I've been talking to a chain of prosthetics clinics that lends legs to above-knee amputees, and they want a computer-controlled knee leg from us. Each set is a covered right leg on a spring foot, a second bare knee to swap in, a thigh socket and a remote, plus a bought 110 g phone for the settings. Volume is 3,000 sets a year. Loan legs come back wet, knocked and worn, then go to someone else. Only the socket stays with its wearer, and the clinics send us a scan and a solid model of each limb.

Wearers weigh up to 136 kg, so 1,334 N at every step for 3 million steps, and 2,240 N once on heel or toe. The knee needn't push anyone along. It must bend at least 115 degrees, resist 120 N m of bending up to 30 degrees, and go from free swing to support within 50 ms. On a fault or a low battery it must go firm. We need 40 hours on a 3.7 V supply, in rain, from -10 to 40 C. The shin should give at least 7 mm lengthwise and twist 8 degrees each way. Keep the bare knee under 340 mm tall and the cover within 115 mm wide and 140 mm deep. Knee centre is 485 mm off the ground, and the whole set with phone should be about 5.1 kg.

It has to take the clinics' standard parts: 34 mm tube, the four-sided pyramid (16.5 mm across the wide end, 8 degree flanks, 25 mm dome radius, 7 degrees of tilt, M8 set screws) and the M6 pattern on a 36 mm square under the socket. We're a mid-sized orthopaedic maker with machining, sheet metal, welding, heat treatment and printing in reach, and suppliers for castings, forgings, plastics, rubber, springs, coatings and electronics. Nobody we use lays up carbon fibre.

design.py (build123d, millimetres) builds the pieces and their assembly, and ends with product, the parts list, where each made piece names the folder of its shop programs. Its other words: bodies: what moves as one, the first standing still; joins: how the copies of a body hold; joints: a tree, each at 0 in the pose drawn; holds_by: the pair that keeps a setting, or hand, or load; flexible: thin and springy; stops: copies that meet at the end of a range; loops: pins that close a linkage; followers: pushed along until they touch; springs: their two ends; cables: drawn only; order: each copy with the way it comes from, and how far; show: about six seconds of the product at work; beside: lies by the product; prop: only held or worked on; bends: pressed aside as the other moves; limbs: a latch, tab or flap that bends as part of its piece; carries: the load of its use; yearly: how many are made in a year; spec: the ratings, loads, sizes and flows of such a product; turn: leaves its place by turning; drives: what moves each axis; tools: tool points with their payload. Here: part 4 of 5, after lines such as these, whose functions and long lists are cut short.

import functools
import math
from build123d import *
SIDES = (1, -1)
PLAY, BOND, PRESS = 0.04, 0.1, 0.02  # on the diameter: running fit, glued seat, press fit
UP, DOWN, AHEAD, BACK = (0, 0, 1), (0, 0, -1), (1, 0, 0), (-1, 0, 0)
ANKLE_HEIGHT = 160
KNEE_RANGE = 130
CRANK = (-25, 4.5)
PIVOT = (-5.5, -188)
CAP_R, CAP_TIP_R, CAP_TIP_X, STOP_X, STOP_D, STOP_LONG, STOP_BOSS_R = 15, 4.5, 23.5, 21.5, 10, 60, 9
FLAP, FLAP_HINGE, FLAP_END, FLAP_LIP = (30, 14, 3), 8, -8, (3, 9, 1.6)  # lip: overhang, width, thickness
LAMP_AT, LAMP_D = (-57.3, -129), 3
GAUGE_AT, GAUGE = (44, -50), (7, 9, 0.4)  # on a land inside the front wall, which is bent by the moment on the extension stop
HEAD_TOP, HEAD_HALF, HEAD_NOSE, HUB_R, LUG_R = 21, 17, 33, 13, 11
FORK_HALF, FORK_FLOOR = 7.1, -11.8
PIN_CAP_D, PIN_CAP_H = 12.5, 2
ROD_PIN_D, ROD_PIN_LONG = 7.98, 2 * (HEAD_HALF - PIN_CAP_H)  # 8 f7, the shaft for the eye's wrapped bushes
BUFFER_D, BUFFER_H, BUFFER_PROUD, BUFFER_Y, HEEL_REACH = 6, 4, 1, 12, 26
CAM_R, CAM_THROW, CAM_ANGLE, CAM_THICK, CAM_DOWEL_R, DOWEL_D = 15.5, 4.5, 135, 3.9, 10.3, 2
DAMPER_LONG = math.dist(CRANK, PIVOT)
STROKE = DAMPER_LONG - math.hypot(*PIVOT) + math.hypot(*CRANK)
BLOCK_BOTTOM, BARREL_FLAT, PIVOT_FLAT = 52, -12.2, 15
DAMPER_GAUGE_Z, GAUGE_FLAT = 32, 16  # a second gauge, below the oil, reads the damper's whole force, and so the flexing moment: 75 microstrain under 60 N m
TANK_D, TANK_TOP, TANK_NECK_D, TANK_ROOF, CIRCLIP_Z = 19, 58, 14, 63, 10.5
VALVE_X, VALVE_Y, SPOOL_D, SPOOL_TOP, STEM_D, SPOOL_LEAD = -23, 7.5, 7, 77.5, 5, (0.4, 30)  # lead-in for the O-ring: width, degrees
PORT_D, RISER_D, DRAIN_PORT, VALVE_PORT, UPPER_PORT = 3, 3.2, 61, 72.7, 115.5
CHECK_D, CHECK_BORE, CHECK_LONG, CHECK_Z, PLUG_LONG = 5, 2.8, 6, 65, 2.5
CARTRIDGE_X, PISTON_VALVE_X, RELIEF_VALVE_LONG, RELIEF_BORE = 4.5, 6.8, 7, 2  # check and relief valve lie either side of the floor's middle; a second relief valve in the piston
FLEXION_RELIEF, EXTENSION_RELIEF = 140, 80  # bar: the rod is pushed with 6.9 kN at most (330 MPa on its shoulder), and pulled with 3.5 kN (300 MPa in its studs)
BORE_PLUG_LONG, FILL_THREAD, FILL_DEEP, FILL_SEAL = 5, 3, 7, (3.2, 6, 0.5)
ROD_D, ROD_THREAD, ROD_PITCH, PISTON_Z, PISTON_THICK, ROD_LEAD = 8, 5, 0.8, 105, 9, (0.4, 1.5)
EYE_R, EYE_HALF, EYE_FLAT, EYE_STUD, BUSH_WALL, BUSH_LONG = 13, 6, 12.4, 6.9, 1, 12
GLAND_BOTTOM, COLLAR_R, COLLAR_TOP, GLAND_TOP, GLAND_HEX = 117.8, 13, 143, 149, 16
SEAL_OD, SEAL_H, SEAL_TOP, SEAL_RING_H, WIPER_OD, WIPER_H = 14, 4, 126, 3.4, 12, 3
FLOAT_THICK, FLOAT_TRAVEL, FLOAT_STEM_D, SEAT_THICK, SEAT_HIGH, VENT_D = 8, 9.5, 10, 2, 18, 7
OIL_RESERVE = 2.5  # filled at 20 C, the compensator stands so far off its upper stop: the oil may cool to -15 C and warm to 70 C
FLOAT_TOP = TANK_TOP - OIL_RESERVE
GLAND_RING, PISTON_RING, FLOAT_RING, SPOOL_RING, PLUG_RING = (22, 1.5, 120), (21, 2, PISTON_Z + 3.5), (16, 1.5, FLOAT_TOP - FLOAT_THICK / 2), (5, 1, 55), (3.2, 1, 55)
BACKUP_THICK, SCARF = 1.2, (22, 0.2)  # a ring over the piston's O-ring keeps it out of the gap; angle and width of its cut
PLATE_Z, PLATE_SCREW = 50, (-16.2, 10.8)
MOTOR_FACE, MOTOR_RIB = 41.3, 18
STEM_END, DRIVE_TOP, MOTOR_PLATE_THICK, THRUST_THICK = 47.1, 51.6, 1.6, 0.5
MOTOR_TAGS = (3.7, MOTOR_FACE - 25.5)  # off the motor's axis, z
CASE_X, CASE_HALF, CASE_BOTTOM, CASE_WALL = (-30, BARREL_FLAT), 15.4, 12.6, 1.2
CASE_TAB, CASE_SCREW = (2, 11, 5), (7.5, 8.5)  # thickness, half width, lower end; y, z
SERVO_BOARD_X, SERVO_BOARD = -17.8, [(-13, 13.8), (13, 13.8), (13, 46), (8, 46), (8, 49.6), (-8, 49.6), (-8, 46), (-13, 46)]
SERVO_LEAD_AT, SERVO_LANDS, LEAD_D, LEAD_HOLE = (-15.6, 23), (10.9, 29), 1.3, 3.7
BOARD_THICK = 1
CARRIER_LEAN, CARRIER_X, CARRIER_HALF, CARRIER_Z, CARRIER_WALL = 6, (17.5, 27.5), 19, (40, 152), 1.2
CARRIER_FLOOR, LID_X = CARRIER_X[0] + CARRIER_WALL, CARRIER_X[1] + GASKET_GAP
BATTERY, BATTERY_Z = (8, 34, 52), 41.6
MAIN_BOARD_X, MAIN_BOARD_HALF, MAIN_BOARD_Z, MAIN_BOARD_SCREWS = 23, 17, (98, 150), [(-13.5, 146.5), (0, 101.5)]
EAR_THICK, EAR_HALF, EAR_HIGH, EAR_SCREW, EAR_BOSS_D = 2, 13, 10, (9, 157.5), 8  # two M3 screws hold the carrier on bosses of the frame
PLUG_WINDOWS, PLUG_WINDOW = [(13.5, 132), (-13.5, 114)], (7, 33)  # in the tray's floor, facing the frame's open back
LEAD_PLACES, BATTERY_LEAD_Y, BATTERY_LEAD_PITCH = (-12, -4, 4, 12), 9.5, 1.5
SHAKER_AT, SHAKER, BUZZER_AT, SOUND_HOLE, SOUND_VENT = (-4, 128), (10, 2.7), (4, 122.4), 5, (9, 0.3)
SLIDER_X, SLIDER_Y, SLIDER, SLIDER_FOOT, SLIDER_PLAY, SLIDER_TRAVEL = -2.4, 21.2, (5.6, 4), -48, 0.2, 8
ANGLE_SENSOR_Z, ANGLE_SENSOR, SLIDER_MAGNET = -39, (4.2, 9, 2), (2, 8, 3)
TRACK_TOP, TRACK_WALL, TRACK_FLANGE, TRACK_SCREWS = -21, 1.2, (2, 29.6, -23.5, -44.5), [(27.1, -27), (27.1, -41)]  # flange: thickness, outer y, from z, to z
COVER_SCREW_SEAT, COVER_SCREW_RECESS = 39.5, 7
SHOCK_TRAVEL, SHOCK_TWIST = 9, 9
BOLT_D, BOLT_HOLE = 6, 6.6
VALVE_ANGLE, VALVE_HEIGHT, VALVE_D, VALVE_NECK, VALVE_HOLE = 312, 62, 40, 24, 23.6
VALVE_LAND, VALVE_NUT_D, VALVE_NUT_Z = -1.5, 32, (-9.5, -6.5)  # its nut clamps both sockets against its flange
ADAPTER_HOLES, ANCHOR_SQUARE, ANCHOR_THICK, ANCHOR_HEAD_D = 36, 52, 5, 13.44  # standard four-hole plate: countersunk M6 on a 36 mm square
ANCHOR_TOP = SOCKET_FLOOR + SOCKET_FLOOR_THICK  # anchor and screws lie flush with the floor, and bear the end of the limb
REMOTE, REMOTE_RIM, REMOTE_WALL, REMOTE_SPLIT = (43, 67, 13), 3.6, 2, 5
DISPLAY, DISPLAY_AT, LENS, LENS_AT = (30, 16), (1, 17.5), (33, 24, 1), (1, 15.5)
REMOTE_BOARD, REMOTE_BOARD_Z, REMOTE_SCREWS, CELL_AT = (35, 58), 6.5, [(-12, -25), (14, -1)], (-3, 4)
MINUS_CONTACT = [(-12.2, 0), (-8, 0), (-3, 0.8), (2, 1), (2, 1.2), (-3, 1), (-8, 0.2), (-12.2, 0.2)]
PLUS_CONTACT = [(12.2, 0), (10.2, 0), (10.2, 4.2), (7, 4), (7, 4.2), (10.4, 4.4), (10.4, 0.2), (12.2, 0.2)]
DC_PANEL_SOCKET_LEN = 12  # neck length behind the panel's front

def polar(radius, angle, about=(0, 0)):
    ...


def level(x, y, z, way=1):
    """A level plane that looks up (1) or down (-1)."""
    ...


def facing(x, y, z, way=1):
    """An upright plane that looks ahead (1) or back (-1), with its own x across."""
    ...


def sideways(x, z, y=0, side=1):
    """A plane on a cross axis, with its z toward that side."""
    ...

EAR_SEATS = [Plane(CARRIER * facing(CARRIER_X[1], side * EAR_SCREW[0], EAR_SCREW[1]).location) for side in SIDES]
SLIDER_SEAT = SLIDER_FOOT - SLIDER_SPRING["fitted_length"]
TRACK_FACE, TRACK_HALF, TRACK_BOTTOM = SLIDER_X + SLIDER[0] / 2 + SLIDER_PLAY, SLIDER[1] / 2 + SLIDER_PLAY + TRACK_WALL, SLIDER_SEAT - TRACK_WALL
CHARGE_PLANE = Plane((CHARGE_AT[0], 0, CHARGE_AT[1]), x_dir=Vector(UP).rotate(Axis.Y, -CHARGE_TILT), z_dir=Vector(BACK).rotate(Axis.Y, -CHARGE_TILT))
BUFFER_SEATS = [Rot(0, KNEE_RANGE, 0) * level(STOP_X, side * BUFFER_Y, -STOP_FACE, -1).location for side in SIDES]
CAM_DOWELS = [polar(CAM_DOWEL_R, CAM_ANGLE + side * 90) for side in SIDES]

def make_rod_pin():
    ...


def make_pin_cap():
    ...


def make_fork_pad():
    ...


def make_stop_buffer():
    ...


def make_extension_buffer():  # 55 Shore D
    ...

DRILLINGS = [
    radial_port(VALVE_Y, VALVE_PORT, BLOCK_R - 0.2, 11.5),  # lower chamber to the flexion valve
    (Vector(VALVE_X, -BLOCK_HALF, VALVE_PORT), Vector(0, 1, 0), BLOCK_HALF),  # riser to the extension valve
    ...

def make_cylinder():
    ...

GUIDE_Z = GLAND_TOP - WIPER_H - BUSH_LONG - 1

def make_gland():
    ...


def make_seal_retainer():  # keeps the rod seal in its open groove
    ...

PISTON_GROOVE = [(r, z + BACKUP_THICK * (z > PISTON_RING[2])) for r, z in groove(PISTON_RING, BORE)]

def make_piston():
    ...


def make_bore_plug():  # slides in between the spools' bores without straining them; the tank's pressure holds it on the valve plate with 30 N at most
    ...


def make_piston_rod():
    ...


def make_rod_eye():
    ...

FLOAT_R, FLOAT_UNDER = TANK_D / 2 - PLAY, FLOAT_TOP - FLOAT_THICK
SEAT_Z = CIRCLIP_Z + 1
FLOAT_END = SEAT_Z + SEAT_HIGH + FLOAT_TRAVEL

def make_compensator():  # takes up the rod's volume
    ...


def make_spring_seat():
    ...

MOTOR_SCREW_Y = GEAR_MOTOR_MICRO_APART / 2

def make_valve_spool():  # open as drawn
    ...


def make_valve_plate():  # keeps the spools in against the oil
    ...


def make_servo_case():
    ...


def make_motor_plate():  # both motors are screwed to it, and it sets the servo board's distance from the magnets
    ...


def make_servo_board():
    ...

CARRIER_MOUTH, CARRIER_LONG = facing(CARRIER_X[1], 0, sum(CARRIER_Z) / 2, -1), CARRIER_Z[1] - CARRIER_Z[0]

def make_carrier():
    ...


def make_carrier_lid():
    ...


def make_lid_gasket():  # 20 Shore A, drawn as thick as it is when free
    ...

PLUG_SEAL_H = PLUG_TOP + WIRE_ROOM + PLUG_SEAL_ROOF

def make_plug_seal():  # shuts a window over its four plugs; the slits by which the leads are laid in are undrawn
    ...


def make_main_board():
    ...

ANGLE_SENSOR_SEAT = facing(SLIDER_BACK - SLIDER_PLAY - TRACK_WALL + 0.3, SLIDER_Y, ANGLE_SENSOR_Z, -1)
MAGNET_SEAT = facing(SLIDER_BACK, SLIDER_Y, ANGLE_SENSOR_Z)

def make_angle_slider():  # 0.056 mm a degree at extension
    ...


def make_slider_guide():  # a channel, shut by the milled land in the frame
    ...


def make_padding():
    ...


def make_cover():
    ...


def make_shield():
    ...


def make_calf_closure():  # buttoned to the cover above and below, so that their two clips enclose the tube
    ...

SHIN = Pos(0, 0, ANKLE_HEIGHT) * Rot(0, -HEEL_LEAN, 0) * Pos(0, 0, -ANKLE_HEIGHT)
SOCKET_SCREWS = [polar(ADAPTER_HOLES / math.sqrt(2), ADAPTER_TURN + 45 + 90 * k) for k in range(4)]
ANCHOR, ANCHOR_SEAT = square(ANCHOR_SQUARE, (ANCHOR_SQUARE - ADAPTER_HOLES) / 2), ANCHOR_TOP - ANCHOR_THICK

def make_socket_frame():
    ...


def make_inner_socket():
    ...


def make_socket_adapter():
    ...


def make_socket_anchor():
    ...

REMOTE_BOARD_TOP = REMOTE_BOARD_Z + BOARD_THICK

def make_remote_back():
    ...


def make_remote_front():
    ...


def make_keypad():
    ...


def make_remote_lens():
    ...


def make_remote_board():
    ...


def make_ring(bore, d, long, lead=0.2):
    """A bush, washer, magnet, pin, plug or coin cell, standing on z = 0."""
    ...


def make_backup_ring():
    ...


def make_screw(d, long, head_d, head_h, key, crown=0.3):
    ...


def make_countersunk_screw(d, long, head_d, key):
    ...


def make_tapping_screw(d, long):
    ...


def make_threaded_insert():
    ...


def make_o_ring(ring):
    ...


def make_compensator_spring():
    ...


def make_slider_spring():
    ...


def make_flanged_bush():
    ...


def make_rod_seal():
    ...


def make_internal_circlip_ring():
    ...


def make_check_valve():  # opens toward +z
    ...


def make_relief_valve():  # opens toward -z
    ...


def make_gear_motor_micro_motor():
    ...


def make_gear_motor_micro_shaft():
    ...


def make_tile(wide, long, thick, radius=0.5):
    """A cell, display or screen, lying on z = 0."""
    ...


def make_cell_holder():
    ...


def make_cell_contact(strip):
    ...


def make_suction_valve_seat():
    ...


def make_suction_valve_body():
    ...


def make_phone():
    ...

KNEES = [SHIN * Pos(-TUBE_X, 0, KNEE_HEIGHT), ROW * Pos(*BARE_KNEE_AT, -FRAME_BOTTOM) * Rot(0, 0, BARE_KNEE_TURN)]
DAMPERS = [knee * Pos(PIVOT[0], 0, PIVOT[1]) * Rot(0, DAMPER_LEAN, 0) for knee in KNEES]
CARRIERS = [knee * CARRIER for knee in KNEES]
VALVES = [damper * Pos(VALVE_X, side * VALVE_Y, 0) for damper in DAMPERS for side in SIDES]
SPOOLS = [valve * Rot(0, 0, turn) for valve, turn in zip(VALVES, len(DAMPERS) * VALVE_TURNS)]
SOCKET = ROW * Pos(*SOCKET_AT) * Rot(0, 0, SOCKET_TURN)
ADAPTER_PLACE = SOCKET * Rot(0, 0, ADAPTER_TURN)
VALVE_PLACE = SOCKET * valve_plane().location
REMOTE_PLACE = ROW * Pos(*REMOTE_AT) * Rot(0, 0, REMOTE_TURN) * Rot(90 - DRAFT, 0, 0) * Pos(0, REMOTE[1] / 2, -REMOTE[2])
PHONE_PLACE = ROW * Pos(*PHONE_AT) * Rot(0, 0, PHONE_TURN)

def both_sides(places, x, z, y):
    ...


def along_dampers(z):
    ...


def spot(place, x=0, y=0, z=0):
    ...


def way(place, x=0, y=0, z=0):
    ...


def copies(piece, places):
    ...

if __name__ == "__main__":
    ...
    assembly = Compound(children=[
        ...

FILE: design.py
        *copies(make_ring(0, DOWEL_D, 8), [place for knee in KNEES for at in CAM_DOWELS for place in both_sides([knee], *at, HEAD_HALF - 4.5)]),  # Cam dowel
        *copies(make_stop_buffer(), [knee * seat * Pos(0, 0, -BUFFER_PROUD) for knee in KNEES for seat in BUFFER_SEATS]),  # Stop buffer
        *copies(make_extension_buffer(), [knee * Pos(STOP_X, 0, 0) * Plane.XZ.location for knee in KNEES]),  # Extension buffer
        *copies(make_rod_pin(), [knee * sideways(*CRANK, -ROD_PIN_LONG / 2).location for knee in KNEES]),  # Rod pin
        *copies(make_pin_cap(), both_sides(KNEES, *CRANK, HEAD_HALF - PIN_CAP_H)),  # Pin cap
        *copies(make_fork_pad(), [knee * Pos(CRANK[0], side * (FORK_HALF + HEAD_HALF) / 2, CRANK[1]) * Plane.XZ.location for knee in KNEES for side in SIDES]),  # Fork pad
        *copies(make_cylinder(), DAMPERS),  # Cylinder
        *copies(make_flanged_bush(), both_sides(DAMPERS, 0, 0, PIVOT_FLAT) + both_sides(DAMPERS, 0, DAMPER_LONG, EYE_HALF)),  # Pivot bush
        *copies(make_ring(0, PORT_D + PRESS, PLUG_LONG), [damper * Plane(seat, z_dir=inward).location for damper in DAMPERS for seat, inward, _ in DRILLINGS]),  # Sealing plug
        *copies(make_check_valve(), [damper * Pos(x, 0, CHECK_Z) for damper in DAMPERS for x in (-CARTRIDGE_X, VALVE_X)]),  # Check valve
        *copies(make_relief_valve(), [damper * Pos(CARTRIDGE_X, 0, CHECK_Z) for damper in DAMPERS]),  # Flexion relief valve
        *copies(make_relief_valve(), [damper * Pos(PISTON_VALVE_X, 0, PISTON_Z) for damper in DAMPERS]),  # Extension relief valve
        *copies(make_bore_plug(), [damper * Pos(VALVE_X, 0, 0) for damper in DAMPERS]),  # Bore plug
        *copies(make_o_ring(PLUG_RING), [damper * Pos(VALVE_X, 0, PLUG_RING[2]) for damper in DAMPERS]),  # Plug O-ring
        *copies(make_ring(*FILL_SEAL, 0.05), along_dampers(FLOAT_END - FILL_SEAL[2])),  # Fill seal
        *copies(make_screw(FILL_THREAD, 6, 5.5, 3, 2.5), [damper * level(0, 0, FLOAT_END - FILL_SEAL[2], -1).location for damper in DAMPERS]),  # Fill screw
        *copies(make_gland(), DAMPERS),  # Gland
        *copies(make_o_ring(GLAND_RING), along_dampers(GLAND_RING[2])),  # Gland O-ring
        *copies(make_rod_seal(), [damper * level(0, 0, SEAL_TOP, -1).location for damper in DAMPERS]),  # Rod seal
        *copies(make_seal_retainer(), along_dampers(GLAND_BOTTOM)),  # Seal retainer
        *copies(make_ring(ROD_D, ROD_D + 2 * BUSH_WALL + PRESS, BUSH_LONG), along_dampers(GUIDE_Z)),  # Rod bush
        *copies(make_ring(ROD_D - 0.4, WIPER_OD + 0.2, WIPER_H), along_dampers(GLAND_TOP - WIPER_H)),  # Wiper
        *copies(make_piston(), DAMPERS),  # Piston
        *copies(make_o_ring(PISTON_RING), along_dampers(PISTON_RING[2])),  # Piston O-ring
        *copies(make_backup_ring(), along_dampers(PISTON_GROOVE[-1][1] - BACKUP_THICK)),  # Back-up ring
        *copies(make_piston_rod(), DAMPERS),  # Piston rod
        *copies(make_rod_eye(), [place * Plane.XZ.location for place in along_dampers(DAMPER_LONG)]),  # Rod eye
        *copies(make_compensator(), DAMPERS),  # Compensator
        *copies(make_o_ring(FLOAT_RING), along_dampers(FLOAT_RING[2])),  # Compensator O-ring
        *copies(make_compensator_spring(), along_dampers(SEAT_Z + SEAT_THICK)),  # Compensator spring
        *copies(make_spring_seat(), DAMPERS),  # Spring seat
        *copies(make_internal_circlip_ring(), along_dampers(CIRCLIP_Z)),  # Circlip
        *copies(make_valve_spool(), SPOOLS),  # Valve spool
        *copies(make_o_ring(SPOOL_RING), [valve * Pos(0, 0, SPOOL_RING[2]) for valve in VALVES]),  # Spool O-ring
        *copies(make_ring(STEM_D + 0.1, SPOOL_D - 0.1, THRUST_THICK, 0.05), [valve * Pos(0, 0, BLOCK_BOTTOM) for valve in VALVES]),  # Thrust washer
        *copies(make_ring(STEM_D + PLAY, 8, 2.5), [valve * Pos(0, 0, STEM_END + 0.2) for valve in VALVES]),  # Valve magnet
        *copies(make_valve_plate(), DAMPERS),  # Valve plate
        *copies(make_screw(2.5, 8, 4.5, 2.5, 2), [damper * level(PLATE_SCREW[0], side * PLATE_SCREW[1], PLATE_Z, -1).location for damper in DAMPERS for side in SIDES]),  # Plate screw
        *copies(make_servo_case(), DAMPERS),  # Servo case
        *copies(make_screw(2, 6, 3.8, 2, 1.5), [damper * facing(BARREL_FLAT - CASE_TAB[0] - 0.8, side * CASE_SCREW[0], CASE_SCREW[1], -1).location for damper in DAMPERS for side in SIDES]),  # Case screw
        *copies(make_motor_plate(), DAMPERS),  # Motor plate
        *copies(make_screw(1.6, 3, 3, 1.6, 1.5), [valve * Pos(0, side * MOTOR_SCREW_Y, MOTOR_FACE + MOTOR_PLATE_THICK) for valve in VALVES for side in SIDES]),  # Motor screw
        *copies(make_ring(LEAD_HOLE - 0.8, LEAD_HOLE + 0.1, 4, 0.1), [damper * sideways(*SERVO_LEAD_AT, CASE_HALF - 2).location for damper in DAMPERS]),  # Cable sleeve
        *copies(make_servo_board(), [damper * facing(SERVO_BOARD_X, 0, 0).location for damper in DAMPERS]),  # Servo board
        *copies(make_gear_motor_micro_motor(), [valve * Pos(0, 0, MOTOR_FACE) * Rot(0, 0, 90) for valve in VALVES]),  # Valve motor
        *copies(make_gear_motor_micro_shaft(), [spool * Pos(0, 0, MOTOR_FACE) for spool in SPOOLS]),  # Valve motor shaft
        *copies(make_carrier(), CARRIERS),  # Carrier
        *copies(make_carrier_lid(), CARRIERS),  # Carrier lid
        *copies(make_lid_gasket(), [tray * CARRIER_MOUTH.reverse().location for tray in CARRIERS]),  # Lid gasket
        *copies(make_ring(0, *SOUND_VENT, 0.05), [tray * facing(LID_X + CARRIER_WALL, *BUZZER_AT).location for tray in CARRIERS]),  # Sound vent
        *copies(make_screw(3, 8, 5.5, 3, 2.5), [knee * seat.offset(-EAR_THICK).reverse().location for knee in KNEES for seat in EAR_SEATS]),  # Carrier screw
        *copies(make_plug_seal(), [tray * facing(CARRIER_X[0], y, z, -1).location for tray in CARRIERS for y, z in PLUG_WINDOWS]),  # Plug seal
        *copies(make_padding(), CARRIERS),  # Padding
        *copies(make_tile(*BATTERY[1:], BATTERY[0], 2), [tray * facing(CARRIER_FLOOR, 0, BATTERY_Z + BATTERY[2] / 2).location for tray in CARRIERS]),  # Battery

        *copies(make_main_board(), [tray * facing(MAIN_BOARD_X, 0, 0).location for tray in CARRIERS]),  # Main board
        *copies(make_threaded_insert(), [tray * facing(MAIN_BOARD_X, y, z).location for tray in CARRIERS for y, z in MAIN_BOARD_SCREWS]),  # Board insert
        *copies(make_screw(2, 4, 3.8, 2, 1.5), [tray * facing(MAIN_BOARD_X + BOARD_THICK, y, z).location for tray in CARRIERS for y, z in MAIN_BOARD_SCREWS]),  # Board screw
        *copies(make_ring(0, *SHAKER), [tray * facing(CARRIER_FLOOR, *SHAKER_AT).location for tray in CARRIERS]),  # Vibration unit
        *copies(make_angle_slider(), KNEES),  # Angle slider
        *copies(make_tile(*SLIDER_MAGNET, 0.2), [knee * MAGNET_SEAT.location for knee in KNEES]),  # Slider magnet
        *copies(make_slider_spring(), [knee * Pos(SLIDER_X, SLIDER_Y, SLIDER_SEAT) for knee in KNEES]),  # Slider spring
        *copies(make_slider_guide(), KNEES),  # Slider guide
        *copies(make_screw(2.5, 8, 4.5, 2.5, 2), [knee * facing(TRACK_FACE - TRACK_FLANGE[0], y, z, -1).location for knee in KNEES for y, z in TRACK_SCREWS]),  # Guide screw
        *copies(make_tile(*ANGLE_SENSOR), [knee * ANGLE_SENSOR_SEAT.location for knee in KNEES]),  # Angle sensor
        KNEES[0] * make_cover(),  # Cover-1
        KNEES[0] * make_shield(),  # Shield-1
        KNEES[0] * make_calf_closure(),  # Calf closure-1
        *copies(make_tapping_screw(2.9, 13), both_sides(KNEES[:1], 0, 0, COVER_SCREW_SEAT)),  # Cover screw
        SOCKET * make_socket_frame(),  # Socket frame-1
        SOCKET * make_inner_socket(),  # Inner socket-1
        ADAPTER_PLACE * make_socket_adapter(),  # Socket adapter-1
        ADAPTER_PLACE * Pos(0, 0, ANCHOR_SEAT) * make_socket_anchor(),  # Socket anchor-1
        *copies(make_countersunk_screw(BOLT_D, 25, ANCHOR_HEAD_D, 4), [SOCKET * Pos(x, y, ANCHOR_TOP) for x, y in SOCKET_SCREWS]),  # Anchor screw
        VALVE_PLACE * make_suction_valve_seat(),  # Suction valve seat-1
        VALVE_PLACE * make_suction_valve_body(),  # Suction valve body-1
        VALVE_PLACE * make_ring(0, 10, 10.5, 1),  # Suction valve core-1
        VALVE_PLACE * Pos(0, 0, VALVE_NUT_Z[0]) * make_ring(VALVE_NECK, VALVE_NUT_D, VALVE_NUT_Z[1] - VALVE_NUT_Z[0], 0.8),  # Suction valve nut-1
        REMOTE_PLACE * make_remote_back(),  # Remote back-1
        REMOTE_PLACE * make_remote_front(),  # Remote front-1
        REMOTE_PLACE * make_keypad(),  # Keypad-1
        REMOTE_PLACE * Pos(*LENS_AT, REMOTE[2] - LENS[2]) * make_remote_lens(),  # Remote lens-1
        REMOTE_PLACE * Pos(0, 0, REMOTE_BOARD_Z) * make_remote_board(),  # Remote board-1
        REMOTE_PLACE * Pos(*DISPLAY_AT, REMOTE_BOARD_TOP) * make_tile(DISPLAY[0] + 2, DISPLAY[1] + 3, 3.4),  # Display-1
        REMOTE_PLACE * level(*CELL_AT, REMOTE_BOARD_Z, -1).location * make_cell_holder(),  # Cell holder-1
        REMOTE_PLACE * level(*CELL_AT, REMOTE_BOARD_Z, -1).location * make_cell_contact(MINUS_CONTACT),  # Minus contact-1
        REMOTE_PLACE * level(*CELL_AT, REMOTE_BOARD_Z, -1).location * make_cell_contact(PLUS_CONTACT),  # Plus contact-1
        REMOTE_PLACE * level(*CELL_AT, REMOTE_BOARD_Z - 1, -1).location * make_ring(0, 20, 3.2),  # Coin cell-1
        *copies(make_tapping_screw(2.2, 9.5), [REMOTE_PLACE * level(x, y, 2.4, -1).location for x, y in REMOTE_SCREWS]),  # Remote screw
        PHONE_PLACE * make_phone(),  # Phone-1
    ])


# ---------------------------------------------------------------- product

ALU, HARD_ALU, STAINLESS = "aluminium 6061-T6", "aluminium 7075-T6", "stainless steel 420"
GREY, CHAMPAGNE, BLACK, CARBON = "#6b615c plastic", "#c4b2a0 plastic", "#1c1c1e plastic", "#262624 paint"
WEARER, PROOF_LOAD = 1334, 2240  # newtons; the wearer weighs up to 136 kg
OIL_BAR = FLEXION_RELIEF + 15  # over the tank's highest pressure; the knee holds 165 N m up to 30 degrees, 120 at 60 and 65 at 80
YIELD = 52  # degrees of a valve in stance: 0.1 mm2, or 30 degrees a second under 60 N m; the notches alone meter from 42 on, and shut at 56
SWING, KNEEL = 27, 43  # from stance to swing, or back in a stumble, a valve takes 42 ms
DEAD_CENTRE = 98  # past this flexion the piston comes back out, and the other valve brakes

MADE = {
    "Frame": ("aluminium A356", "#5a5654 paint"), "Pivot pin": (STAINLESS, "stainless steel"), "Slider guide": ("PBT-GF30", BLACK), "Plug seal": ("silicone", "black rubber"), "Extension buffer": ("TPU", "#ddd8c0 plastic"),
    "Side cap": ("ASA", GREY), "Charging flap": ("TPE", "#4d4745 rubber"), "Head": (HARD_ALU, "aluminium"), "Pyramid": (STAINLESS, "stainless steel"), "Head cap": ("ASA", GREY), "Axle": ("bearing steel 100Cr6", "bright steel"),
    "Cam washer": ("acetal (POM)", BLACK), "Stop buffer": ("TPU", "#ddd8c0 plastic"), "Pin cap": ("ASA", GREY), "Fork pad": ("rubber NBR", "#ddd8c0 rubber"),
    "Cylinder": (ALU, "aluminium"), "Gland": (ALU, "aluminium"), "Seal retainer": (ALU, "aluminium"),
    "Piston": (HARD_ALU, "aluminium"), "Piston rod": ("alloy steel 42CrMo4", "chrome"), "Rod eye": (HARD_ALU, "aluminium"), "Compensator": (ALU, "aluminium"), "Compensator spring": ("spring steel", "steel"),
    "Spring seat": (ALU, "aluminium"), "Valve spool": (STAINLESS, "stainless steel"), "Valve plate": (STAINLESS, "stainless steel"), "Servo case": ("PBT-GF30", BLACK), "Motor plate": ("PBT-GF30", BLACK),
    "Servo board": ("FR4", "green"), "Carrier": ("PC-ABS V0", BLACK), "Carrier lid": ("PC-ABS V0", BLACK), "Padding": ("foam", "dark grey foam"), "Lid gasket": ("silicone", "black rubber"), "Main board": ("FR4", "green"),
    "Angle slider": ("acetal (POM)", "white plastic"), "Slider spring": ("stainless steel 304", "stainless steel"), "Cover": ("TPU", CHAMPAGNE), "Shield": ("TPU", "#b4a08a plastic"), "Calf closure": ("TPU", CHAMPAGNE),
    "Tube": (HARD_ALU, "aluminium"), "Receiver": (STAINLESS, "stainless steel"), "Shock shaft": (STAINLESS, "stainless steel"), "Shock housing": (HARD_ALU, "black anodised"), "Shock cap": (HARD_ALU, "black anodised"),
    "Shock ring": ("TPU", "#c01818 rubber"), "Shock front": ("ASA", BLACK), "Forefoot spring": (HARD_ALU, CARBON), "Attachment spring": (HARD_ALU, CARBON), "Heel spring": (HARD_ALU, CARBON),
    "Base spring": ("copolyester", BLACK), "Toe block": ("rubber NR", "black rubber"), "Heel wedge": ("rubber NR", "grey rubber"), "Foot shell": ("rubber EPDM", "#d89c78 plastic"),
    "Socket frame": ("PA12", "#161616 plastic"), "Inner socket": ("silicone", "#bfd0e0 plastic"), "Socket adapter": (STAINLESS, "stainless steel"), "Socket anchor": (ALU, "aluminium"),
    "Remote back": ("ABS", "white plastic"), "Remote front": ("ABS", "#54483f plastic"), "Keypad": ("silicone", "#4c4139 rubber"), "Remote lens": ("acrylic", "clear"), "Remote board": ("FR4", "green"),
    "Bore plug": (ALU, "aluminium"), "Rod pin": (STAINLESS, "stainless steel"),
}
STANDARD = {
    "Spring bolt": "ISO7380 M6x22", "Housing bolt": "ISO7380 M6x22", "Shock screw": "ISO7380 M6x10",
    "Cam dowel": "ISO2338 2x8", "Fill screw": "ISO4762 M3x6", "Motor screw": "ISO4762 M1.6x3", "Case screw": "ISO4762 M2x6", "Board screw": "ISO4762 M2x4",
    "Cover screw": "TAPPING 2.9x13", "Carrier screw": "ISO4762 M3x8", "Guide screw": "ISO4762 M2.5x8", "Anchor screw": "ISO10642 M6x25", "Remote screw": "TAPPING 2.2x9.5",
}
LINED = "mild steel strip with sintered bronze and PTFE lining"
MOTOR, NEEDLE_BEARING, SUCTION_VALVE = "micro metal gear motor N20, 3 V, 100 rpm", "drawn cup needle bearing HK1210, 12 x 16 x 10", "socket suction valve 24 mm"
CELL_HOLDER, CHARGING_SOCKET = "surface-mount clip holder for a 20 mm coin", "DC barrel socket, panel 3.5 x 1.35, M8, 12 V 1 A"
# as sold, material, finish, grams
UNITS = {
    "Sock": ("knitted foot sock, size 26", "fabric", "white fabric", 14),
    "Upper shock bush": ("wrapped composite bush 20 x 22 x 8", LINED, "tin-plated steel", 4), "Lower shock bush": ("wrapped composite bush 15 x 17 x 8", LINED, "tin-plated steel", 3),
    "Rod bush": ("wrapped composite bush 8 x 10 x 12", LINED, "tin-plated steel", 2.5), "Pivot bush": ("flanged composite bush 8 x 10 x 5.5, flange 15", LINED, "tin-plated steel", 1.9),
    "Thrust washer": ("thrust washer 5 x 7 x 0.5, bronze mesh in PTFE", "PTFE", "grey plastic", 0.03), "Shock washer": ("penny washer M6, 6.4 x 20 x 1.5", "stainless steel", "stainless steel", 3.3),
    "Stop pin": ("hardened dowel pin ISO 8734 10 x 60", STAINLESS, "stainless steel", 36),
    "Cross pin": ("heavy coiled spring pin ISO 8748 5 x 32", STAINLESS, "stainless steel", 3.7), "Fill seal": ("sealing washer 3.2 x 6 x 0.5", "aluminium", "aluminium", 0.03),
    **{f"{name} relief valve": (f"press-in relief valve cartridge 5 x 7, set to {bar} bar", "stainless steel", "stainless steel", 0.7) for name, bar in (("Flexion", FLEXION_RELIEF), ("Extension", EXTENSION_RELIEF))},
    "Angle sensor": ("Hall sensor of the field's direction, analogue, potted on a three-core lead, 3.3 V 6 mA", "epoxy", "black plastic", 0.2),
    "Slider magnet": ("block magnet 8 x 3 x 2, magnetised along its length", "neodymium", "nickel", 0.36),
    "Needle bearing cup": (NEEDLE_BEARING, "case-hardened sheet steel", "bright steel", 2.5), "Needle bearing rollers": (NEEDLE_BEARING, "bearing steel 100Cr6", "bright steel", 2.1),
    "Sealing plug": ("expander sealing plug 3 mm, 350 bar", "stainless steel", "stainless steel", 0.14), "Check valve": ("press-in check valve cartridge 5 x 6, 280 bar", "stainless steel", "stainless steel", 0.55),
    "Rod seal": ("hydraulic rod seal 8 x 14 x 4, polyurethane u-cup, 400 bar", "polyurethane 93 shore a", "blue", 0.4), "Wiper": ("press-in rod wiper 8 x 12 x 3, on a stiffening ring", "rubber NBR", "black rubber", 0.2),
    "Valve magnet": ("ring magnet 8 x 5 x 2.5, diametral", "neodymium", "nickel", 0.6), "Valve motor": (MOTOR, "steel", "zinc steel", 8.5), "Valve motor shaft": (MOTOR, "steel", "steel", 1.5),
    "Battery": ("lithium pouch cell 803450, 3.7 V, 1.5 Ah, with protection board and thermistor", "cell in aluminium foil", "aluminium", 27), "Vibration unit": ("coin vibrator 10 x 2.7, 3 V, 70 mA", "steel", "nickel", 1),
    "Moment gauge": ("foil strain gauge, full bridge, 1 kOhm", "polyimide", "orange plastic", 0.1), "Status lamp": ("panel LED 3 mm, green, 2 V 5 mA", "epoxy", "grey plastic", 0.2),
    "Suction valve seat": (SUCTION_VALVE, "aluminium", "chrome", 9), "Suction valve body": (SUCTION_VALVE, "acetal", "white plastic", 6), "Suction valve core": (SUCTION_VALVE, "acetal", "#2f6b5a plastic", 1),
    "Display": ("graphic LCD module 32 x 19, I2C, 3 V", "glass", "#34402f plastic", 4), "Coin cell": ("lithium coin cell CR2032, 3 V", "steel", "nickel", 3),
    "Charging socket": (CHARGING_SOCKET, "pa6, glass-filled", "black plastic", 0.79), "Charging socket metal": (CHARGING_SOCKET, "brass, nickel-plated", "nickel", 0.18),
    "Suction valve nut": (SUCTION_VALVE, "acetal", "white plastic", 1.4), "Sound vent": ("self-adhesive acoustic vent 9 mm, watertight mesh", "fabric", "black fabric", 0.01),
    "Cable sleeve": ("chloroprene cable sleeve 2.9 x 3.8 x 4", "rubber CR", "black rubber", 0.02), "Cell holder": (CELL_HOLDER, "PA6", "black plastic", 1.2),
}
O_RINGS = {"Gland O-ring": GLAND_RING, "Piston O-ring": PISTON_RING, "Compensator O-ring": FLOAT_RING, "Spool O-ring": SPOOL_RING, "Plug O-ring": PLUG_RING}


def put(names, place=None, x=0, y=0, z=0):
    """A step of assembly: the copies come from (x, y, z), in the place's own coordinates."""
    step = {"put": [names] if isinstance(names, str) else names}
    if place is not None:
        travel = math.hypot(x, y, z)
        step.update({"from": way(place, x / travel, y / travel, z / travel), "travel": travel})
    return step


def group(name, *steps):
    return {"group": name, "steps": list(steps)}


def numbered(name, count, first=1):
    return [f"{name}-{first + k}" for k in range(count)]


def compensator_drop(flexion):
    """How far the oil that the rod displaces moves the compensator."""
    pin = Vector(*CRANK).rotate(Axis.Z, flexion)
    return round((math.dist((pin.X, pin.Y), PIVOT) - DAMPER_LONG) * (ROD_D / TANK_D) ** 2, 2)


def knee_entries(k, tag, shin):
    """Bodies, joins, joints, cables and order of assembly of one knee."""
    knee, damper, tray = KNEES[k], DAMPERS[k], CARRIERS[k]
    one = lambda name: f"{name}-{k + 1}"
    some = lambda name, count=2: numbered(name, count, count * k + 1)
    ones, pairs = lambda *names: [one(n) for n in names], lambda *names: [c for n in names for c in some(n)]
    sided = lambda name, place, y: [put(copy, place, y=side * y) for copy, side in zip(some(name), SIDES)]
    head, cylinder, rod, compensator, slider = (tag + name for name in ("head", "cylinder", "rod", "compensator", "angle slider"))
    valves, valve_places = [tag + "flexion valve", tag + "extension valve"], VALVES[2 * k:2 * k + 2]
    guide_bush, eye_bushes = one("Rod bush"), numbered("Pivot bush", 2, 2 * (len(KNEES) + k) + 1)
    buffers, dowels, plugs, checks = some("Stop buffer"), some("Cam dowel", 4), some("Sealing plug", len(DRILLINGS)), some("Check valve")
    charge, (frame_gauge, damper_gauge) = knee * CHARGE_PLANE.location, some("Moment gauge")

    def lead(d, *points):
        return {"d": d, "finish": "black rubber", "through": [[body, spot(place, *at), way(place, *heading)] for body, place, at, heading in points]}

    def from_board(window, place):
        """A lead's way from its plug, through the seal, to the side of the damper."""
        y, z = PLUG_WINDOWS[window][0], PLUG_WINDOWS[window][1] + LEAD_PLACES[place]
        out, x = SIDES[window], CARRIER_X[0] - PLUG_SEAL_H
        return [(shin, tray, (MAIN_BOARD_X - 1, y, z), BACK), (shin, tray, (x, y, z), BACK), (shin, tray, (x - 4, y + 4 * out, z), (0, out, 0))]

    def to_servo(place):
        """One of the three leads that run side by side down the frame, and over the pivot into the servo case."""
        u, v = polar(0.6 * LEAD_D, 120 * place)
        x, z = SERVO_LEAD_AT[0] - u, SERVO_LEAD_AT[1] - v
        return lead(LEAD_D, *from_board(0, place), (shin, tray, (10 + v, 23 + u, 116), DOWN), (shin, tray, (14 + v, 22 + u, 40), DOWN), (cylinder, damper, (0, 22 + u, 21 - v), BACK), (cylinder, damper, (-8, 22 + u, z), BACK),
                    *[(cylinder, damper, (x, y, z), (0, -1, 0)) for y in (CASE_HALF + 2, CASE_HALF - 2)], (cylinder, damper, (SERVO_LEAD_AT[0] - u / 2, SERVO_LANDS[0] - 2 - v, SERVO_LANDS[1]), UP))

    def to_lamp(side):
        """One core of the lamp's twin lead."""
        points = [*from_board(1, 2), (shin, tray, (3, -22, 116), BACK), (shin, knee, (-30, -22, -118), BACK), (shin, knee, (-49.5, -9, LAMP_AT[1]), (-0.3, 1, 0)), (shin, knee, (LAMP_AT[0] + 6.4, 0, LAMP_AT[1]), (0, 1, 0))]
        return lead(0.6, *[(body, where, Vector(at) + Vector(UP) * side * LEAD_D / 4, heading) for body, where, at, heading in points])

    return {
        "fixed": [frame_gauge] + ones("Frame", "Stop pin", "Charging socket", "Charging socket metal", "Charging flap", "Status lamp", "Carrier", "Carrier lid", "Padding", "Battery", "Main board", "Vibration unit")
        + ones("Lid gasket", "Sound vent", "Slider guide", "Slider spring", "Angle sensor") + pairs("Pivot pin", "Clamp screw", "Needle bearing cup", "Side cap", "Board insert", "Board screw", "Carrier screw", "Guide screw", "Plug seal"),
        "bodies": {
            head: ones("Head", "Pyramid", "Head cap", "Axle", "Rod pin", "Cross pin", "Extension buffer") + pairs("Cam washer", "Pin cap", "Fork pad", "Needle bearing rollers") + buffers + dowels,
            cylinder: ones("Cylinder", "Bore plug", "Plug O-ring", "Flexion relief valve", "Gland", "Gland O-ring", "Rod seal", "Seal retainer", "Wiper", "Compensator spring", "Spring seat", "Circlip", "Valve plate", "Servo case", "Motor plate", "Servo board", "Cable sleeve")
            + pairs("Pivot bush", "Thrust washer", "Plate screw", "Case screw", "Valve motor") + some("Motor screw", 4) + plugs + checks + [guide_bush, damper_gauge],
            rod: ones("Piston", "Piston O-ring", "Back-up ring", "Extension relief valve", "Piston rod", "Rod eye") + eye_bushes,
            compensator: ones("Compensator", "Compensator O-ring", "Fill screw", "Fill seal"),
            slider: ones("Angle slider", "Slider magnet"),
            **{valve: [some(name)[i] for name in ("Valve spool", "Spool O-ring", "Valve magnet", "Valve motor shaft")] for i, valve in enumerate(valves)},
        },
        "joins": [
            *[[copy, one("Frame"), "glue"] for copy in some("Side cap") + [frame_gauge] + ones("Status lamp", "Charging socket")],  # the socket by the sealant in its thread
            *[[copy, one("Frame"), "press"] for copy in some("Needle bearing cup") + ones("Stop pin")],
            *[[a, b, "glue"] for a, b in zip(some("Valve magnet"), some("Valve spool"))],
            *[[copy, one("Head"), "press"] for copy in ones("Axle", "Rod pin", "Pyramid", "Cross pin") + dowels],
            *[[copy, one("Head"), "glue"] for copy in ones("Head cap", "Extension buffer") + pairs("Pin cap", "Fork pad") + buffers],
            *[[copy, one("Cylinder"), "press"] for copy in some("Pivot bush") + ones("Flexion relief valve") + plugs + checks],
            [*ones("Extension relief valve", "Piston"), "press"], [damper_gauge, one("Cylinder"), "glue"],
            *[[copy, one("Gland"), "press"] for copy in ones("Seal retainer", "Wiper") + [guide_bush]],
            *[[copy, one("Servo case"), "glue"] for copy in some("Valve motor") + ones("Motor plate", "Servo board", "Cable sleeve")],  # the sleeve is potted full round its three leads
            [*ones("Slider magnet", "Angle slider"), "press"], *[[copy, one("Carrier"), "press"] for copy in some("Board insert")],  # the inserts are set hot
            [*ones("Vibration unit", "Carrier"), "glue"], [*ones("Angle sensor", "Slider guide"), "glue"], *[[copy, one("Carrier"), "press"] for copy in some("Plug seal")],
            [*ones("Carrier lid", "Carrier"), "snap"], [*ones("Sound vent", "Carrier lid"), "glue"],
            [*ones("Servo case", "Valve plate"), "glue"],  # sealant all round
            *[[copy, one("Frame"), "glue"] for copy in some("Pivot pin")],  # locking compound: the damper's force turns about on them in every stride
            *[[*ones(a, b), "glue"] for a, b in (("Piston", "Piston rod"), ("Rod eye", "Piston rod"), ("Gland", "Cylinder"))],  # locking and sealing compound in the threads
            *[[copy, one("Rod eye"), "press"] for copy in eye_bushes], [*ones("Padding", "Carrier lid"), "glue"], [*ones("Charging flap", "Frame"), "snap"],
        ],
        "joints": [
            {"name": tag + "knee", "type": "hinge", "on": shin, "moves": head, "at": spot(knee), "axis": way(knee, y=-1), "range": [0, KNEE_RANGE], "holds_by": "load"},  # the wearer moves it, the oil holds it
            {"name": tag + "damper pivot", "type": "hinge", "on": shin, "moves": cylinder, "at": spot(damper), "axis": way(knee, y=1)},
            {"name": tag + "piston", "type": "slide", "on": cylinder, "moves": rod, "at": spot(damper, z=PISTON_Z), "axis": way(damper, z=1), "range": [-round(STROKE, 2), 0]},
            {"name": compensator, "type": "slide", "on": cylinder, "moves": compensator, "at": spot(damper, z=FLOAT_TOP), "axis": way(damper, z=1), "range": [-FLOAT_TRAVEL, OIL_RESERVE], "holds_by": "load"},
            {"name": slider, "type": "slide", "on": shin, "moves": slider, "at": spot(knee, SLIDER_X, SLIDER_Y, ANGLE_SENSOR_Z), "axis": way(knee, z=1), "range": [-SLIDER_TRAVEL, 0]},
            *[{"name": valve, "type": "hinge", "on": cylinder, "moves": valve, "at": spot(place, z=VALVE_PORT), "axis": way(place, z=1), "range": [0, 90]} for valve, place in zip(valves, valve_places)],
        ],
        "stops": [
            {"joint": tag + "knee", "at": 0, "between": ones("Extension buffer", "Stop pin")}, {"joint": tag + "knee", "at": KNEE_RANGE, "between": [buffers[0], one("Stop pin")]},
            {"joint": compensator, "at": OIL_RESERVE, "between": ones("Compensator", "Cylinder")}, {"joint": compensator, "at": -FLOAT_TRAVEL, "between": ones("Compensator", "Spring seat")},
        ],
        "limbs": [{"name": tag + "charging flap", "of": one("Charging flap"), "box": [[-FLAP[0], -FLAP[1], -5], [FLAP_HINGE, FLAP[1], 5]], "at": spot(charge, FLAP_HINGE, 0, FLAP[2]), "axis": way(charge, y=1), "range": [0, 90]}],
        "loops": [{"between": [rod, head], "at": spot(knee, CRANK[0], 0, CRANK[1]), "axis": way(knee, y=1)}],
        "followers": [{"joint": slider, "between": [one("Angle slider"), some("Cam washer")[0]], "toward": 1}],
        "drives": [{"joint": valve, "by": [motor, shaft], "rated": 0.03, "peak": 0.12, "speed": 600} for valve, motor, shaft in zip(valves, some("Valve motor"), some("Valve motor shaft"))],
        "springs": [
            {"copy": one("Compensator spring"), "from": [cylinder, spot(damper, z=SEAT_Z + SEAT_THICK)], "to": [compensator, spot(damper, z=FLOAT_UNDER)]},
            {"copy": one("Slider spring"), "from": [shin, spot(knee, SLIDER_X, SLIDER_Y, SLIDER_SEAT)], "to": [slider, spot(knee, SLIDER_X, SLIDER_Y, SLIDER_FOOT)]},
        ],
        "cables": [
            *map(to_servo, (1, 2, 3)),
            lead(LEAD_D, *from_board(0, 0), (shin, knee, (10, SLIDER_Y, -71), (-1, 0, -0.3)), (shin, knee, (-3, SLIDER_Y, TRACK_BOTTOM - 6), BACK), (shin, knee, (-9, SLIDER_Y, TRACK_BOTTOM), UP),
                 (shin, knee, (ANGLE_SENSOR_SEAT.origin.X - 1.2, SLIDER_Y, ANGLE_SENSOR_Z - ANGLE_SENSOR[1] / 2), UP)),
            lead(LEAD_D, *from_board(1, 0), (shin, tray, (10, -21, 95), DOWN), (shin, tray, (12, -21, 36), DOWN), (shin, knee, (-8, -20, -171), BACK), (shin, knee, (-21, -19, -178), (-1, 0, -0.6)), (shin, knee, (-27, -12, -183), (0, 1, 0)),
                 (shin, charge, (0, 0, -DC_PANEL_SOCKET_LEN - 3), (0, 1, 0))),
            lead(LEAD_D, *from_board(1, 1), (shin, tray, (8, -23, 102), DOWN), (shin, tray, (10, -22.5, 38), DOWN), (cylinder, damper, (7, -19, 20), (-1, 0.4, 0)),
                 (cylinder, damper, (0, -PIVOT_FLAT - 1, DAMPER_GAUGE_Z - GAUGE[1] / 2), UP)),
            lead(LEAD_D, *from_board(1, 3), (shin, tray, (11, -22, 133), (0.5, 0, 1)), (shin, tray, (19, -21.5, 149), UP), (shin, tray, (26, -16, 155), AHEAD), (shin, tray, (31.2, -14, 151), (0, 0.5, -1)),
                 (shin, knee, (GAUGE_AT[0] - 1, -GAUGE[0] / 2, GAUGE_AT[1]), (0, 1, 0))),
            to_lamp(1), to_lamp(-1),
            *[lead(0.9, (shin, tray, (24, y, BATTERY_Z + BATTERY[2]), UP), (shin, tray, (23.8, y, MAIN_BOARD_Z[0] + 2), UP)) for y in (BATTERY_LEAD_Y + n * BATTERY_LEAD_PITCH for n in (-1, 0, 1))],
            lead(0.8, (shin, tray, (20, SHAKER_AT[0], SHAKER_AT[1] - SHAKER[0] / 2), DOWN), (shin, tray, (MAIN_BOARD_X, SHAKER_AT[0], SHAKER_AT[1] - SHAKER[0]), AHEAD)),
            *[lead(0.6, (cylinder, place, (0.9, side * MOTOR_TAGS[0], MOTOR_TAGS[1]), AHEAD), (cylinder, place, (SERVO_BOARD_X - VALVE_X, side * MOTOR_TAGS[0], MOTOR_TAGS[1]), AHEAD)) for place in valve_places for side in SIDES],
        ],
        "order": [
            group(tag + "gland", put(one("Gland")), put(guide_bush, damper, z=25), put(one("Wiper"), damper, z=10), put(one("Rod seal"), damper, z=-15), put(one("Seal retainer"), damper, z=-10), put(one("Gland O-ring"), damper, z=-10)),
            group(tag + "piston", put(one("Piston")), put(one("Extension relief valve"), damper, z=-12), put(one("Back-up ring"), damper, z=8), put(one("Piston O-ring"), damper, z=-12)),
            group(tag + "bore plug", put(one("Bore plug")), put(one("Plug O-ring"), damper, z=6)),
            group(tag + "rod", put(one("Piston rod")), put(f"@{tag}piston", damper, z=-15), put(f"@{tag}gland", damper, z=80), put(one("Rod eye"), damper, z=15),
                  *[put(copy, damper, y=side * 10) for copy, side in zip(eye_bushes, SIDES)]),
            group(tag + "compensator", put(one("Compensator")), put(one("Compensator O-ring"), damper, z=10)),
            *[group(valve, put(spool), put(ring, damper, z=-12)) for valve, spool, ring in zip(valves, some("Valve spool"), some("Spool O-ring"))],
            group(tag + "motors", put(one("Motor plate")), *[put(list(unit), damper, z=-15) for unit in zip(some("Valve motor"), some("Valve motor shaft"))], put(some("Motor screw", 4), damper, z=15)),
            group(tag + "servo", put(one("Servo case")), put(one("Cable sleeve"), damper, y=10), put(one("Servo board"), damper, z=45), put(f"@{tag}motors", damper, z=45)),
            group(tag + "damper", put(one("Cylinder")), *[put(plug, damper, *(inward * -10)) for plug, (_, inward, _) in zip(plugs, DRILLINGS)], put([checks[0], one("Flexion relief valve")], damper, z=75), put(checks[1], damper, z=-90),
                  put(f"@{tag}bore plug", damper, z=-75), put(damper_gauge, damper, y=-10), *sided("Pivot bush", damper, 10), put(f"@{tag}rod", damper, z=35), *[put("@" + valve, damper, z=-95) for valve in valves],
                  put(some("Thrust washer"), damper, z=-70), put(one("Valve plate"), damper, z=-70), put(some("Plate screw"), damper, z=-75),
                  put(f"@{tag}compensator", damper, z=-75), put(one("Fill seal"), damper, z=-60), put(one("Fill screw"), damper, z=-60),
                  put(one("Compensator spring"), damper, z=-70), put(one("Spring seat"), damper, z=-50), put(one("Circlip"), damper, z=-40),
                  put(some("Valve magnet"), damper, z=-65), put(f"@{tag}servo", damper, z=-70), put(some("Case screw"), damper, x=-25)),
            group(tag + "slider", put(one("Angle slider")), put(one("Slider magnet"), knee, x=-8), put(one("Slider spring"), knee, z=-15)),
            group(tag + "angle sensor", put(one("Slider guide")), put(one("Angle sensor"), knee, x=-8), put(f"@{tag}slider", knee, x=10)),
            group(tag + "electronics", put(one("Carrier")), put(ones("Battery", "Vibration unit") + some("Board insert"), tray, x=15), put(one("Main board"), tray, x=15), put(some("Board screw"), tray, x=15),
                  put(one("Lid gasket"), tray, x=10), put(one("Carrier lid"), tray, x=15), put(ones("Padding", "Sound vent"), tray, x=10)),
            group(tag + "head", put(one("Head")), put(one("Pyramid"), knee, z=20), put(one("Cross pin"), knee, y=40), put(one("Extension buffer"), knee, z=-20),
                  *[put(buffer, knee * seat, z=-20) for buffer, seat in zip(buffers, BUFFER_SEATS)], *[put(dowels[i::2], knee, y=side * 10) for i, side in enumerate(SIDES)], *sided("Cam washer", knee, 10),
                  put(some("Fork pad"), knee, x=-10, z=-5), put(one("Head cap"), knee, z=35)),
            group(tag + "knee", put(one("Frame")), put(frame_gauge, knee, x=-110), put(ones("Charging socket", "Charging socket metal"), charge, z=25),
                  put(one("Charging flap"), charge, z=15), put(one("Status lamp"), knee, x=-15),
                  {"put": [f"@{tag}electronics"], "path": [way(knee, x=-4), way(knee, z=185)]}, put(some("Carrier screw"), tray, x=-80),
                  put(f"@{tag}angle sensor", knee, x=-60), put(some("Guide screw"), knee, x=-40),
                  put(f"@{tag}damper", knee, z=230), *sided("Pivot pin", knee, 30), {"put": some("Plug seal"), "path": [way(tray, x=-8), way(knee, z=125)]}, put(one("Stop pin"), knee, y=70),
                  {"put": [f"@{tag}head"], "path": [way(knee, z=50)]}, put(one("Axle"), knee, y=-75),
                  *[put([cup, rollers], knee, y=side * 20) for cup, rollers, side in zip(some("Needle bearing cup"), some("Needle bearing rollers"), SIDES)], put(one("Rod pin"), knee, y=55),
                  *[{"put": [cap], "path": [way(knee, y=side * 5), way(knee, x=-40)]} for cap, side in zip(some("Pin cap"), SIDES)], *sided("Side cap", knee, 15),
                  put(some("Clamp screw"), knee, y=40)),
        ],
    }


LEG_KNEE, BARE_KNEE = knee_entries(0, "", "shin"), knee_entries(1, "bare ", "foot")


def of_knees(key):
    return LEG_KNEE[key] + BARE_KNEE[key]


def stride(seconds, flexion, flexion_valve, extension_valve, sink, twist):
    """One phase of walking, in both knees."""
    move = {"knee": flexion, "flexion valve": flexion_valve, "extension valve": extension_valve, "compensator": compensator_drop(flexion)}
    return {"move": {**move, **{"bare " + joint: value for joint, value in move.items()}, "shock.slide": -sink, "shock.turn": twist}, "seconds": seconds}


VALVE_COPIES = ["Suction valve seat-1", "Suction valve body-1", "Suction valve core-1"]

product = {
    "name": "Microprocessor knee prosthesis: covered leg, bare knee, thigh socket and remote control",
    "yearly": 3000,  # two knees each: some 6,000 knees a year
    "pieces": {
        **{name: {"folder": name.lower().replace(" ", "_"), "material": material, "finish": finish} for name, (material, finish) in MADE.items()},
        **{name: {"bought": sold, "finish": "stainless steel"} for name, sold in STANDARD.items()},
        **{name: {"bought": sold, "material": material, "finish": finish, "grams": grams} for name, (sold, material, finish, grams) in UNITS.items()},
        **{name: {"bought": f"ORING {bore}x{cord}", "material": "rubber NBR"} for name, (bore, cord, _) in O_RINGS.items()},
        "Circlip": {"bought": "bore circlip DIN 472 19 x 1, groove 20 x 1.1", "material": "spring steel", "finish": "blackened spring steel", "grams": 0.8, "flexible": True},
        **{name: {"bought": CELL_HOLDER, "material": "phosphor bronze", "finish": "nickel", "grams": grams, "flexible": True} for name, grams in (("Minus contact", 0.09), ("Plus contact", 0.06))},
        "Back-up ring": {"bought": "scarf-cut back-up ring 21.6 x 25 x 1.2", "material": "PTFE", "finish": "white plastic", "grams": 0.3, "flexible": True},
        "Board insert": {"bought": "INSERT M2x3"},
        "Plate screw": {"bought": "ISO4762 M2.5x8", "finish": "blackened steel"},  # class 12.9
        "Clamp screw": {"bought": "ISO4762 M5x20", "finish": "zinc steel"},  # class 10.9 with zinc flake, tightened to 7 N m
        "Set screw": {"bought": "ISO4026 M8x14", "finish": "zinc steel"},  # class 45H with zinc flake, tightened to 15 N m
        "Phone": {"bought": "smartphone on a stand", "material": "glass and plastic", "finish": "#17171b plastic", "grams": 110, "prop": True},
    },
    "bodies": {
        "foot": ["Foot shell-1"],  # with all else that stands still: the bare knee's frame, socket, remote and phone
        "shin": ["Shock shaft-1", "Shock cap-1", "Shock washer-1", "Shock screw-1", "Receiver-1", "Tube-1", "Cover-1", "Shield-1", "Calf closure-1", *numbered("Cover screw", 2), *numbered("Set screw", 4), *LEG_KNEE["fixed"]],
        **LEG_KNEE["bodies"], **BARE_KNEE["bodies"],
    },

    "joins": [
        *of_knees("joins"),
        ["Heel spring-1", "Base spring-1", "glue"], ["Heel wedge-1", "Heel spring-1", "glue"],
        *[[pocket, spring, "glue"] for pocket in numbered("Toe block", 2) for spring in ("Base spring-1", "Forefoot spring-1")],
        ["Upper shock bush-1", "Shock housing-1", "press"], ["Lower shock bush-1", "Shock housing-1", "press"], ["Shock front-1", "Shock housing-1", "glue"],
        ["Shock cap-1", "Shock shaft-1", "glue"],  # the square takes the twist and the dome the thrust; retaining compound takes up the play
        ["Shock screw-1", "Shock shaft-1", "glue"],  # locking compound; the foot's bolts and the set screws get it too
        ["Receiver-1", "Tube-1", "glue"], ["Tube-1", "Frame-1", "clamp"],
        ["Shield-1", "Cover-1", "snap"], ["Calf closure-1", "Cover-1", "snap"], ["Cover-1", "Tube-1", "snap"], ["Calf closure-1", "Tube-1", "snap"],
        ["Suction valve seat-1", "Inner socket-1", "press"],
        ["Remote lens-1", "Remote front-1", "glue"],
        ["Display-1", "Remote board-1", "glue"], ["Minus contact-1", "Remote board-1", "solder"], ["Plus contact-1", "Remote board-1", "solder"],  # the display's soldered foil lead is undrawn
    ],
    # The shock ring springs the shin back. The leaves' bending, and the fitter's few degrees of tilt at the pyramids, are no joints here
    "joints": [
        {"name": "shock", "type": "turn-slide", "on": "foot", "moves": "shin", "at": spot(SHIN, z=ANKLE_HEIGHT), "axis": way(SHIN, z=1), "range": {"slide": [-SHOCK_TRAVEL, 0], "turn": [-SHOCK_TWIST, SHOCK_TWIST]}, "holds_by": "load"},
        *of_knees("joints"),
    ],
    "stops": [
        {"joint": "shock.slide", "at": 0, "between": ["Shock washer-1", "Shock housing-1"]}, {"joint": "shock.slide", "at": -SHOCK_TRAVEL, "between": ["Shock cap-1", "Shock housing-1"]},
        *[{"joint": "shock.turn", "at": side * SHOCK_TWIST, "between": ["Shock cap-1", "Shock housing-1"]} for side in SIDES],
        *of_knees("stops"),
    ],
    "loops": of_knees("loops"),
    "limbs": of_knees("limbs"),
    "followers": of_knees("followers"),
    "bends": [["Shock ring-1", "Shock shaft-1"]],
    "springs": of_knees("springs"),
    "drives": of_knees("drives"),  # the wearer moves the knee; only the valves are driven
    # Rails of each knee: 12 V 0.5 A from the charging socket, through a 0.75 A fuse; 3.7 V, 2 A at most, from the cell; 3.3 V 0.1 A from the main board's regulator.
    # Valve motors (0.6 A each at stall): the servo board's two transistor bridges (4 A), by four short wires. Starting together on a full cell they take 1.7 A.
    # Valve magnets: that board's two Hall sensors, which read the angle all round; each valve's zero is stored at its flow test.
    # Servo board: three leads with a slack loop by the lower pivot: supply (two cores, on a 3 A plug), bridge inputs (five) and sensors (four).
    # Cell (plus, minus, thermistor, on a 3 A plug), charging socket (two cores), status lamp (two), vibrator (two),
    # and on a switched 3.3 V the two moment gauges (four each) and the angle sensor (three): leads to the main board.
    # There is no stop button: on a fault or a low cell the controller sets high flexion resistance, and the spools stay there without current.
    # Each lead of several cores is drawn as one or two
    "cables": of_knees("cables"),
